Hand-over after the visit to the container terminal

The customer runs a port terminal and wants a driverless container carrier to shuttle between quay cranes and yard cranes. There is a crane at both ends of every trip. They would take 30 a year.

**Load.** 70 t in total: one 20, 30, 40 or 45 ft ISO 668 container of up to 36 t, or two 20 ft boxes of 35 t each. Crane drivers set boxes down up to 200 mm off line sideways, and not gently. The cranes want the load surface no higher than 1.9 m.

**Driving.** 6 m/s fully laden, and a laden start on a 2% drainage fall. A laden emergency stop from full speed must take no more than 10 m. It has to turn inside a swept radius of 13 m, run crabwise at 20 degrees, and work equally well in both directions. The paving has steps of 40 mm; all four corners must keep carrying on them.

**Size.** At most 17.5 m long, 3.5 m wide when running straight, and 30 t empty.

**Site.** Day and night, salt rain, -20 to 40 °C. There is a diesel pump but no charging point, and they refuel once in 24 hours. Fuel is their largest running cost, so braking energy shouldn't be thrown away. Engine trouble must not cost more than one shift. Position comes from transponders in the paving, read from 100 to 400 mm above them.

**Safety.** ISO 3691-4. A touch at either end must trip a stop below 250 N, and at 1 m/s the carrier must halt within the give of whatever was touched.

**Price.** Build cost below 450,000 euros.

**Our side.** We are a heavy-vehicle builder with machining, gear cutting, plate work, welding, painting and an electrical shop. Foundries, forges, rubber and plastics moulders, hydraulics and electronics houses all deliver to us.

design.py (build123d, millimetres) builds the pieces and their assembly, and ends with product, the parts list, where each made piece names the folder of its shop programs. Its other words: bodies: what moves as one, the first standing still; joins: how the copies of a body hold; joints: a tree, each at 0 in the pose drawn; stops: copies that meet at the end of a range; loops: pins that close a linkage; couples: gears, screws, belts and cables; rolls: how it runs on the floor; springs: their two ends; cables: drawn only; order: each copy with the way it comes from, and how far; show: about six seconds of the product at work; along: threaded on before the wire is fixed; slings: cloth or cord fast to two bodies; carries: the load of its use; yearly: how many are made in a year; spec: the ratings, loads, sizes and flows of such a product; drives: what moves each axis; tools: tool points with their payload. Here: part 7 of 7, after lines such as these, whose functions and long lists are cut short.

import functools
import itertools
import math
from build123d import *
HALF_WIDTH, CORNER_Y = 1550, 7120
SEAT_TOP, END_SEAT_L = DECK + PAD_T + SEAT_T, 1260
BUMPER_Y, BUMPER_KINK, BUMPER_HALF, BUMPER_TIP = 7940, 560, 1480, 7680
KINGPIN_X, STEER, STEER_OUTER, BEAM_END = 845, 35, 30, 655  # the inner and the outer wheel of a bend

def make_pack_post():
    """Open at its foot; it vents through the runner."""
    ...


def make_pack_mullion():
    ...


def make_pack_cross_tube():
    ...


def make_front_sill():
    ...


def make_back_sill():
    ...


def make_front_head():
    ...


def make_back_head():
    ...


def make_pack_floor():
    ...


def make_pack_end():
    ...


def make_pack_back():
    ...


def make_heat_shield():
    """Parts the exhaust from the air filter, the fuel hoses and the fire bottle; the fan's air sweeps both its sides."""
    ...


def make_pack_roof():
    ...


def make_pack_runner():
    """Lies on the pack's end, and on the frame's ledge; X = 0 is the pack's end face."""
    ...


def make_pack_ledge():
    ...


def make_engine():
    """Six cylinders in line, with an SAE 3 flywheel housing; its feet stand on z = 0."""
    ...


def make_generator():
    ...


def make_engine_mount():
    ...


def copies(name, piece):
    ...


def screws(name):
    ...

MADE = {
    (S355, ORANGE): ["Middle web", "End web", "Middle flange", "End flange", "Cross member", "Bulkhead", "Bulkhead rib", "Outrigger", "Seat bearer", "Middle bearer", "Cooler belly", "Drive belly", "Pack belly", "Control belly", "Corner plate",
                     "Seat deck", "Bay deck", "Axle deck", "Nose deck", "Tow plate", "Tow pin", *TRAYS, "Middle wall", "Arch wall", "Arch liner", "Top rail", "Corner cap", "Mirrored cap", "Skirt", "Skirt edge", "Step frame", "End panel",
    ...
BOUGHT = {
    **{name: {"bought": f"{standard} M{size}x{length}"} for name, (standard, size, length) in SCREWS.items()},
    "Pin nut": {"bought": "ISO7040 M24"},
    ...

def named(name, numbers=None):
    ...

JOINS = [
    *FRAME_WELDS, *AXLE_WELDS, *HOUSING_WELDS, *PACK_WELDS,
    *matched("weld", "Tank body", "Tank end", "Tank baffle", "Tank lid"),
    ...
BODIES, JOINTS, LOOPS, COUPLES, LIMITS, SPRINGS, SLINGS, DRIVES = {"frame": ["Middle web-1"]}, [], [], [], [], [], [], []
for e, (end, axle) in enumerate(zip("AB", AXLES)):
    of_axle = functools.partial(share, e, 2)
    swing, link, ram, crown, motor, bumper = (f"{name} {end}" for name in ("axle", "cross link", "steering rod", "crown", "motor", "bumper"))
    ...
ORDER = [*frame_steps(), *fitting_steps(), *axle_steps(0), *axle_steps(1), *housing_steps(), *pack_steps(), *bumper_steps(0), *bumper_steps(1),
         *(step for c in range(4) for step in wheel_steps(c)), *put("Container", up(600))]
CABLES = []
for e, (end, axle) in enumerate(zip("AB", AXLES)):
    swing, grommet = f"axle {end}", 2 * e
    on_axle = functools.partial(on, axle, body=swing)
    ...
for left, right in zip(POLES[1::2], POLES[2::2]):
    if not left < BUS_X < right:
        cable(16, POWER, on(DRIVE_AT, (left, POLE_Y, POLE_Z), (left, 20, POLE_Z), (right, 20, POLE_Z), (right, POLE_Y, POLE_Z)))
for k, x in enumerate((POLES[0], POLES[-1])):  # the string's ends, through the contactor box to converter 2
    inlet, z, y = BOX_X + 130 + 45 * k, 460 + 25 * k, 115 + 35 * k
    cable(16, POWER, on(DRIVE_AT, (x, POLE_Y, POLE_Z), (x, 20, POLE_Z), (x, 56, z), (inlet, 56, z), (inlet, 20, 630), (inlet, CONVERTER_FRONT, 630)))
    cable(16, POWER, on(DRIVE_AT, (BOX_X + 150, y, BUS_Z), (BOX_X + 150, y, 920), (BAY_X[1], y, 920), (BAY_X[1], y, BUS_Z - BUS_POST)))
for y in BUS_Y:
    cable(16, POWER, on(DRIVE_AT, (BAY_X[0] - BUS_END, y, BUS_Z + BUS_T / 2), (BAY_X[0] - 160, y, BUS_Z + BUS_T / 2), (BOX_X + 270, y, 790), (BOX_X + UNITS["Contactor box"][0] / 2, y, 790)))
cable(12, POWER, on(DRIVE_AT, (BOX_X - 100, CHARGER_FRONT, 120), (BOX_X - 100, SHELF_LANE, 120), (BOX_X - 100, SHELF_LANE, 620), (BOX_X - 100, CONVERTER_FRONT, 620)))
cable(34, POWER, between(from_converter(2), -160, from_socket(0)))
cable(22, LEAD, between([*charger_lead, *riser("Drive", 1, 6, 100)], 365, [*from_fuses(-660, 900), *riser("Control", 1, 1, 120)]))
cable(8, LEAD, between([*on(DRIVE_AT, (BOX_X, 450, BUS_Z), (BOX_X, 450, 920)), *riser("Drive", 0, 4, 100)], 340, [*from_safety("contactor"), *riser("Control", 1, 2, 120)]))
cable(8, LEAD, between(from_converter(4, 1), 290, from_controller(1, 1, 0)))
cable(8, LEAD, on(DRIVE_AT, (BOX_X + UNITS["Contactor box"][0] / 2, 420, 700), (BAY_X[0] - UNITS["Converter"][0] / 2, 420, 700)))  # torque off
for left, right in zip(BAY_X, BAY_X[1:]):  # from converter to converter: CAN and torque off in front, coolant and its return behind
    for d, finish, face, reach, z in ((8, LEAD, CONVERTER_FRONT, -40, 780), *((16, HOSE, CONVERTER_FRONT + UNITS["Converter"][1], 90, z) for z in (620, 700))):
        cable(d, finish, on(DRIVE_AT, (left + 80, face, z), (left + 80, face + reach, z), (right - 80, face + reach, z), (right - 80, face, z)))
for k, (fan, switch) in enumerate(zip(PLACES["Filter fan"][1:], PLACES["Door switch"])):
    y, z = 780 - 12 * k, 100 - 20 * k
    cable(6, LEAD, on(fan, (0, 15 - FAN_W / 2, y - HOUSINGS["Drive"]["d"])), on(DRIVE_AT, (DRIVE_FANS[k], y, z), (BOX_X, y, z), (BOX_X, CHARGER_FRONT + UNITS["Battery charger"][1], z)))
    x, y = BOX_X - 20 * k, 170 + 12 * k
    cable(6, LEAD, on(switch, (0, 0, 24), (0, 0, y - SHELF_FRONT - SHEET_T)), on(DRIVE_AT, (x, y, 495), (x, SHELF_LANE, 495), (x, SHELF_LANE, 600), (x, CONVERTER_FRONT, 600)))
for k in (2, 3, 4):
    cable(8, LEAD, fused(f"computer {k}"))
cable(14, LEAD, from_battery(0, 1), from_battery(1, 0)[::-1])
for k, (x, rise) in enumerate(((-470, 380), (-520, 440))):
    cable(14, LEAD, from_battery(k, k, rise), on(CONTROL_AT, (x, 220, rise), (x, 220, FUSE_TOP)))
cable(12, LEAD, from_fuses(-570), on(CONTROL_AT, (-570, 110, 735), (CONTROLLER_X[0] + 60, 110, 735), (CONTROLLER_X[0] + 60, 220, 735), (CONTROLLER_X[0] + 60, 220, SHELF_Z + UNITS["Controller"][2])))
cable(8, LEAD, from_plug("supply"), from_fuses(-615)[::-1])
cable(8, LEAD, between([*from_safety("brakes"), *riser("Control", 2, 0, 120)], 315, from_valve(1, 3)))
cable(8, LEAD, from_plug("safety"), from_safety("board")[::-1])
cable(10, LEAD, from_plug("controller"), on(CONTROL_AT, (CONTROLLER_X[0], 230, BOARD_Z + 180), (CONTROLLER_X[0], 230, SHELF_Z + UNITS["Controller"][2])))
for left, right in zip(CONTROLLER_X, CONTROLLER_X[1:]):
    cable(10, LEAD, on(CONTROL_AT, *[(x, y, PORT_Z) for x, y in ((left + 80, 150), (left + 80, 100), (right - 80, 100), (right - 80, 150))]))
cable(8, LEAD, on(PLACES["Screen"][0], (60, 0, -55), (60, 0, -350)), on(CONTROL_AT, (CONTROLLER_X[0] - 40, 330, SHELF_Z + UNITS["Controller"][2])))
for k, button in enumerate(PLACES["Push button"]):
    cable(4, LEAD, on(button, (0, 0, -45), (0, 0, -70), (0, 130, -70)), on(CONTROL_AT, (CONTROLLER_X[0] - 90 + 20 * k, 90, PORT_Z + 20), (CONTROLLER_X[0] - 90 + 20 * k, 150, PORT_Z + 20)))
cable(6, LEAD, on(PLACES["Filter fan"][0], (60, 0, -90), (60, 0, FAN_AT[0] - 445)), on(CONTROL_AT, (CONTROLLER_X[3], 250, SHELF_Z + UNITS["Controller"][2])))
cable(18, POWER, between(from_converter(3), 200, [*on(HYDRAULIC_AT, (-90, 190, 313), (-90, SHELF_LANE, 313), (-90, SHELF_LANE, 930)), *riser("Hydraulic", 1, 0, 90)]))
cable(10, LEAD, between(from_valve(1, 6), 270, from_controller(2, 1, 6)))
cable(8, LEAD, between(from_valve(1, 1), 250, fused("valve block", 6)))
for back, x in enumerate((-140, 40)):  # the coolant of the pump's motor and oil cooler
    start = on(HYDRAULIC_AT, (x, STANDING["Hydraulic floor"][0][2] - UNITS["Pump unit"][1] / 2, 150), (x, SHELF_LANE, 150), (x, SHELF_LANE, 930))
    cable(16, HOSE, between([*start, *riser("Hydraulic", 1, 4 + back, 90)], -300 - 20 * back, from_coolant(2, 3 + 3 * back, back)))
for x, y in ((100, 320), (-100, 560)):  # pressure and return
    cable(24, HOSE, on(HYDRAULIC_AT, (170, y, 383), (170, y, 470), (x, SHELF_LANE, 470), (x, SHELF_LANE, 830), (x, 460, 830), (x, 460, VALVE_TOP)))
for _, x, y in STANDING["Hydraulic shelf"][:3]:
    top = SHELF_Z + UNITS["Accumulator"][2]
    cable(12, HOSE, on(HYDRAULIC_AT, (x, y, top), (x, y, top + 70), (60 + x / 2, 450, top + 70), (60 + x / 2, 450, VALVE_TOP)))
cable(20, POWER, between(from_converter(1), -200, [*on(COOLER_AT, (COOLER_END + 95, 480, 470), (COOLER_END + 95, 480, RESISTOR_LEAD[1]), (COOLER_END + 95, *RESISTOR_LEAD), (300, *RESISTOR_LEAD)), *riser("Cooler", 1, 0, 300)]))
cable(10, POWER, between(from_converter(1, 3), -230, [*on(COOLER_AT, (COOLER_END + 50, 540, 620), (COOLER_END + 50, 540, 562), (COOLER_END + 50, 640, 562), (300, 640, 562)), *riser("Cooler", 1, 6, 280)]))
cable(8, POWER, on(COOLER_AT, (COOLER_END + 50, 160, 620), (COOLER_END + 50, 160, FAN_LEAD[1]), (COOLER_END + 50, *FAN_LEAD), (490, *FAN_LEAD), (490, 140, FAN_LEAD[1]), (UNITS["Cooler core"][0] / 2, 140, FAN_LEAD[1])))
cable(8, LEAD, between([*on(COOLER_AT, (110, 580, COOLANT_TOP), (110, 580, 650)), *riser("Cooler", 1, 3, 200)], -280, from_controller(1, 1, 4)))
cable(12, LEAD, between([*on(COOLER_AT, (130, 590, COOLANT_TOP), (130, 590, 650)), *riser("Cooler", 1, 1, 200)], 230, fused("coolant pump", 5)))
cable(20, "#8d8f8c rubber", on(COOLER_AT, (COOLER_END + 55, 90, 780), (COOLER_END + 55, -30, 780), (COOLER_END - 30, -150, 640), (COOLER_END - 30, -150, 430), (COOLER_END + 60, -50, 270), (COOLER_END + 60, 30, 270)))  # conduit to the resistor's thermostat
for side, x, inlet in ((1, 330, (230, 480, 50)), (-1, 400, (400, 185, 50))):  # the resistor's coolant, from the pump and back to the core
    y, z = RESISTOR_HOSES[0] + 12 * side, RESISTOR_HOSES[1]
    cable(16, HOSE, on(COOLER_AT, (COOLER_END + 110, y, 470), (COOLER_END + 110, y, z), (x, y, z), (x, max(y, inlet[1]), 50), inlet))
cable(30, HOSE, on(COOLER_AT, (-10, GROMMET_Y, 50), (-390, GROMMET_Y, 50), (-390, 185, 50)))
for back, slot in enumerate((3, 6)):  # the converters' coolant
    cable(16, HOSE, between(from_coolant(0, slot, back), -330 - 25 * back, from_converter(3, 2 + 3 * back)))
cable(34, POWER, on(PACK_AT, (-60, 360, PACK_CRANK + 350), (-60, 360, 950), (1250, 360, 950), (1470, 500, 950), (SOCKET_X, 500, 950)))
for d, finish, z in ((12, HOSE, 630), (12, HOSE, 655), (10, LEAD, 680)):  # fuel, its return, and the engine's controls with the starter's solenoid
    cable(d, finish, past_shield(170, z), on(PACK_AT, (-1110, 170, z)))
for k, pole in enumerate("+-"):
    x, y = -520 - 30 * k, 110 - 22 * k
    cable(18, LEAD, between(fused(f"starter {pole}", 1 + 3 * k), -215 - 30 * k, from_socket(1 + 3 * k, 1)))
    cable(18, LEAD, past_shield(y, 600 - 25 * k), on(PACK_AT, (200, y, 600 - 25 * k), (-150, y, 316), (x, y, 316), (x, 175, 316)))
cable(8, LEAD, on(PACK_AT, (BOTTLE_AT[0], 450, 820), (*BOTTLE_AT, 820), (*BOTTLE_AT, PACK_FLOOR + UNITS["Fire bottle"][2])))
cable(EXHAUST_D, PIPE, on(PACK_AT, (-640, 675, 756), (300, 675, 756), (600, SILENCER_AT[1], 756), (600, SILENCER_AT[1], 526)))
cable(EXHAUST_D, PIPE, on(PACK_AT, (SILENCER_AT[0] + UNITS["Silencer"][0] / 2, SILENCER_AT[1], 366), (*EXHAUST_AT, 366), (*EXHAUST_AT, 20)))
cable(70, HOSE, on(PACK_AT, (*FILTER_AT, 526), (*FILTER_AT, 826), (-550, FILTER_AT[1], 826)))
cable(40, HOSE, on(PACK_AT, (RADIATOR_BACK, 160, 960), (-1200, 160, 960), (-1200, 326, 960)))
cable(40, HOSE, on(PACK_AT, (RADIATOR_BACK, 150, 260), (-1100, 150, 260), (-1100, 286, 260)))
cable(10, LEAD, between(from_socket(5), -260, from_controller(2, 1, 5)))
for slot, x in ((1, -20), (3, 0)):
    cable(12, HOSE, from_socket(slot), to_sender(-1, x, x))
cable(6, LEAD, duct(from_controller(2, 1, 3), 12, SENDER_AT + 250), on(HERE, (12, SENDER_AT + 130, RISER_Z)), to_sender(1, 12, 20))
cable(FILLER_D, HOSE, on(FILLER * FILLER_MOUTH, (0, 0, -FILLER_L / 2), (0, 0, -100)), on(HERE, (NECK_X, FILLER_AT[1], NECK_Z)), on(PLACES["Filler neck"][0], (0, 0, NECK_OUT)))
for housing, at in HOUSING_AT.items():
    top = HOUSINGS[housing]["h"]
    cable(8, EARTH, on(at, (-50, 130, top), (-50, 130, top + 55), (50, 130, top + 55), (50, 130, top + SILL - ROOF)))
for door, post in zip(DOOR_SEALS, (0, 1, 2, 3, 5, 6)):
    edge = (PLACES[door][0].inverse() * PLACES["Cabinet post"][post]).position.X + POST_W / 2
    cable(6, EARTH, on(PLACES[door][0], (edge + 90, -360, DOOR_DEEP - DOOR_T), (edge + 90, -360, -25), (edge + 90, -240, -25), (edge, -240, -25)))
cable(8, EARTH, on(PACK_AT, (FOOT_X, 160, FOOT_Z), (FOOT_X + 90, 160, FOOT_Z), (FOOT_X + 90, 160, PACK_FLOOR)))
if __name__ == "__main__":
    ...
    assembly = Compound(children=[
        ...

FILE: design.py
        *screws("Handle screw"),  # Handle screw
        *copies("Pack post", make_pack_post()),  # Pack post
        *copies("Back sill", make_back_sill()),  # Back sill
        *copies("Back head", make_back_head()),  # Back head
        *copies("Front sill", make_front_sill()),  # Front sill
        *copies("Front head", make_front_head()),  # Front head
        *copies("Pack mullion", make_pack_mullion()),  # Pack mullion
        *copies("Pack cross tube", make_pack_cross_tube()),  # Pack cross tube
        *copies("Pack floor", make_pack_floor()),  # Pack floor
        *copies("Heat shield", make_heat_shield()),  # Heat shield
        *copies("Pack end", make_pack_end()),  # Pack end
        *copies("Pack back", make_pack_back()),  # Pack back
        *copies("Pack roof", make_pack_roof()),  # Pack roof
        *screws("Pack screw"),  # Pack screw
        *copies("Pack runner", make_pack_runner()),  # Pack runner
        *copies("Pack ledge", make_pack_ledge()),  # Pack ledge
        *screws("Runner bolt"),  # Runner bolt
        *copies("Engine mount", make_engine_mount()),  # Engine mount
        *screws("Engine mount bolt"),  # Engine mount bolt
        *screws("Engine bolt"),  # Engine bolt
        *copies("Engine", make_engine()),  # Engine
        *copies("Generator", make_generator()),  # Generator
    ])

LEVEL = {f"axle {end}.{swing}": 0 for end in "AB" for swing in ("lean", "turn")}
EMPTY_KG, PAYLOAD_KG, CRAB = 26000, 70000, 20
product = {
    "name": "Automated guided container carrier",
    "yearly": 30,
    "pieces": {**{name: {"folder": name.lower().replace(" ", "_"), "material": material, "finish": finish} for (material, finish), names in MADE.items() for name in names}, **BOUGHT},
    "bodies": BODIES,
    "joins": JOINS,
    "joints": JOINTS,
    "stops": LIMITS,
    "loops": LOOPS,
    "couples": COUPLES,
    "springs": SPRINGS,
    "slings": SLINGS,
    "drives": DRIVES,
    "rolls": {"along": [0, 1, 0], "wheels": [[f"wheel {end}{side}", tyre] for (end, side), tyre in zip(itertools.product("AB", "12"), named("Tyre"))]},
    "tools": [{"on": "Seat deck-3", "at": [0, 0, SEAT_TOP], "payload_kg": PAYLOAD_KG}],
    "carries": [{"on": named("End seat") + named("Seat", (2, 3)), "newtons": round(9.81 * PAYLOAD_KG)}],  # two 20 ft containers
    "cables": CABLES,
    "order": ORDER,
    "show": [
        {"move": {"roll": -3000}, "seconds": 1.5},
        {"move": {"steer A1": -STEER, "steer B1": STEER_OUTER, **LEVEL}, "seconds": 1},
        {"move": {"steer A1": CRAB, "steer B1": CRAB, **LEVEL}, "seconds": 1.2},
        {"move": {"steer A1": 0, "steer B1": 0, **LEVEL}, "seconds": 0.8},
        {"move": {"roll": 0}, "seconds": 1.5},
    ],
    "spec": {"size": [2 * BUMPER_Y, 2 * HALF_WIDTH, None], "grams": 1000 * EMPTY_KG},
}
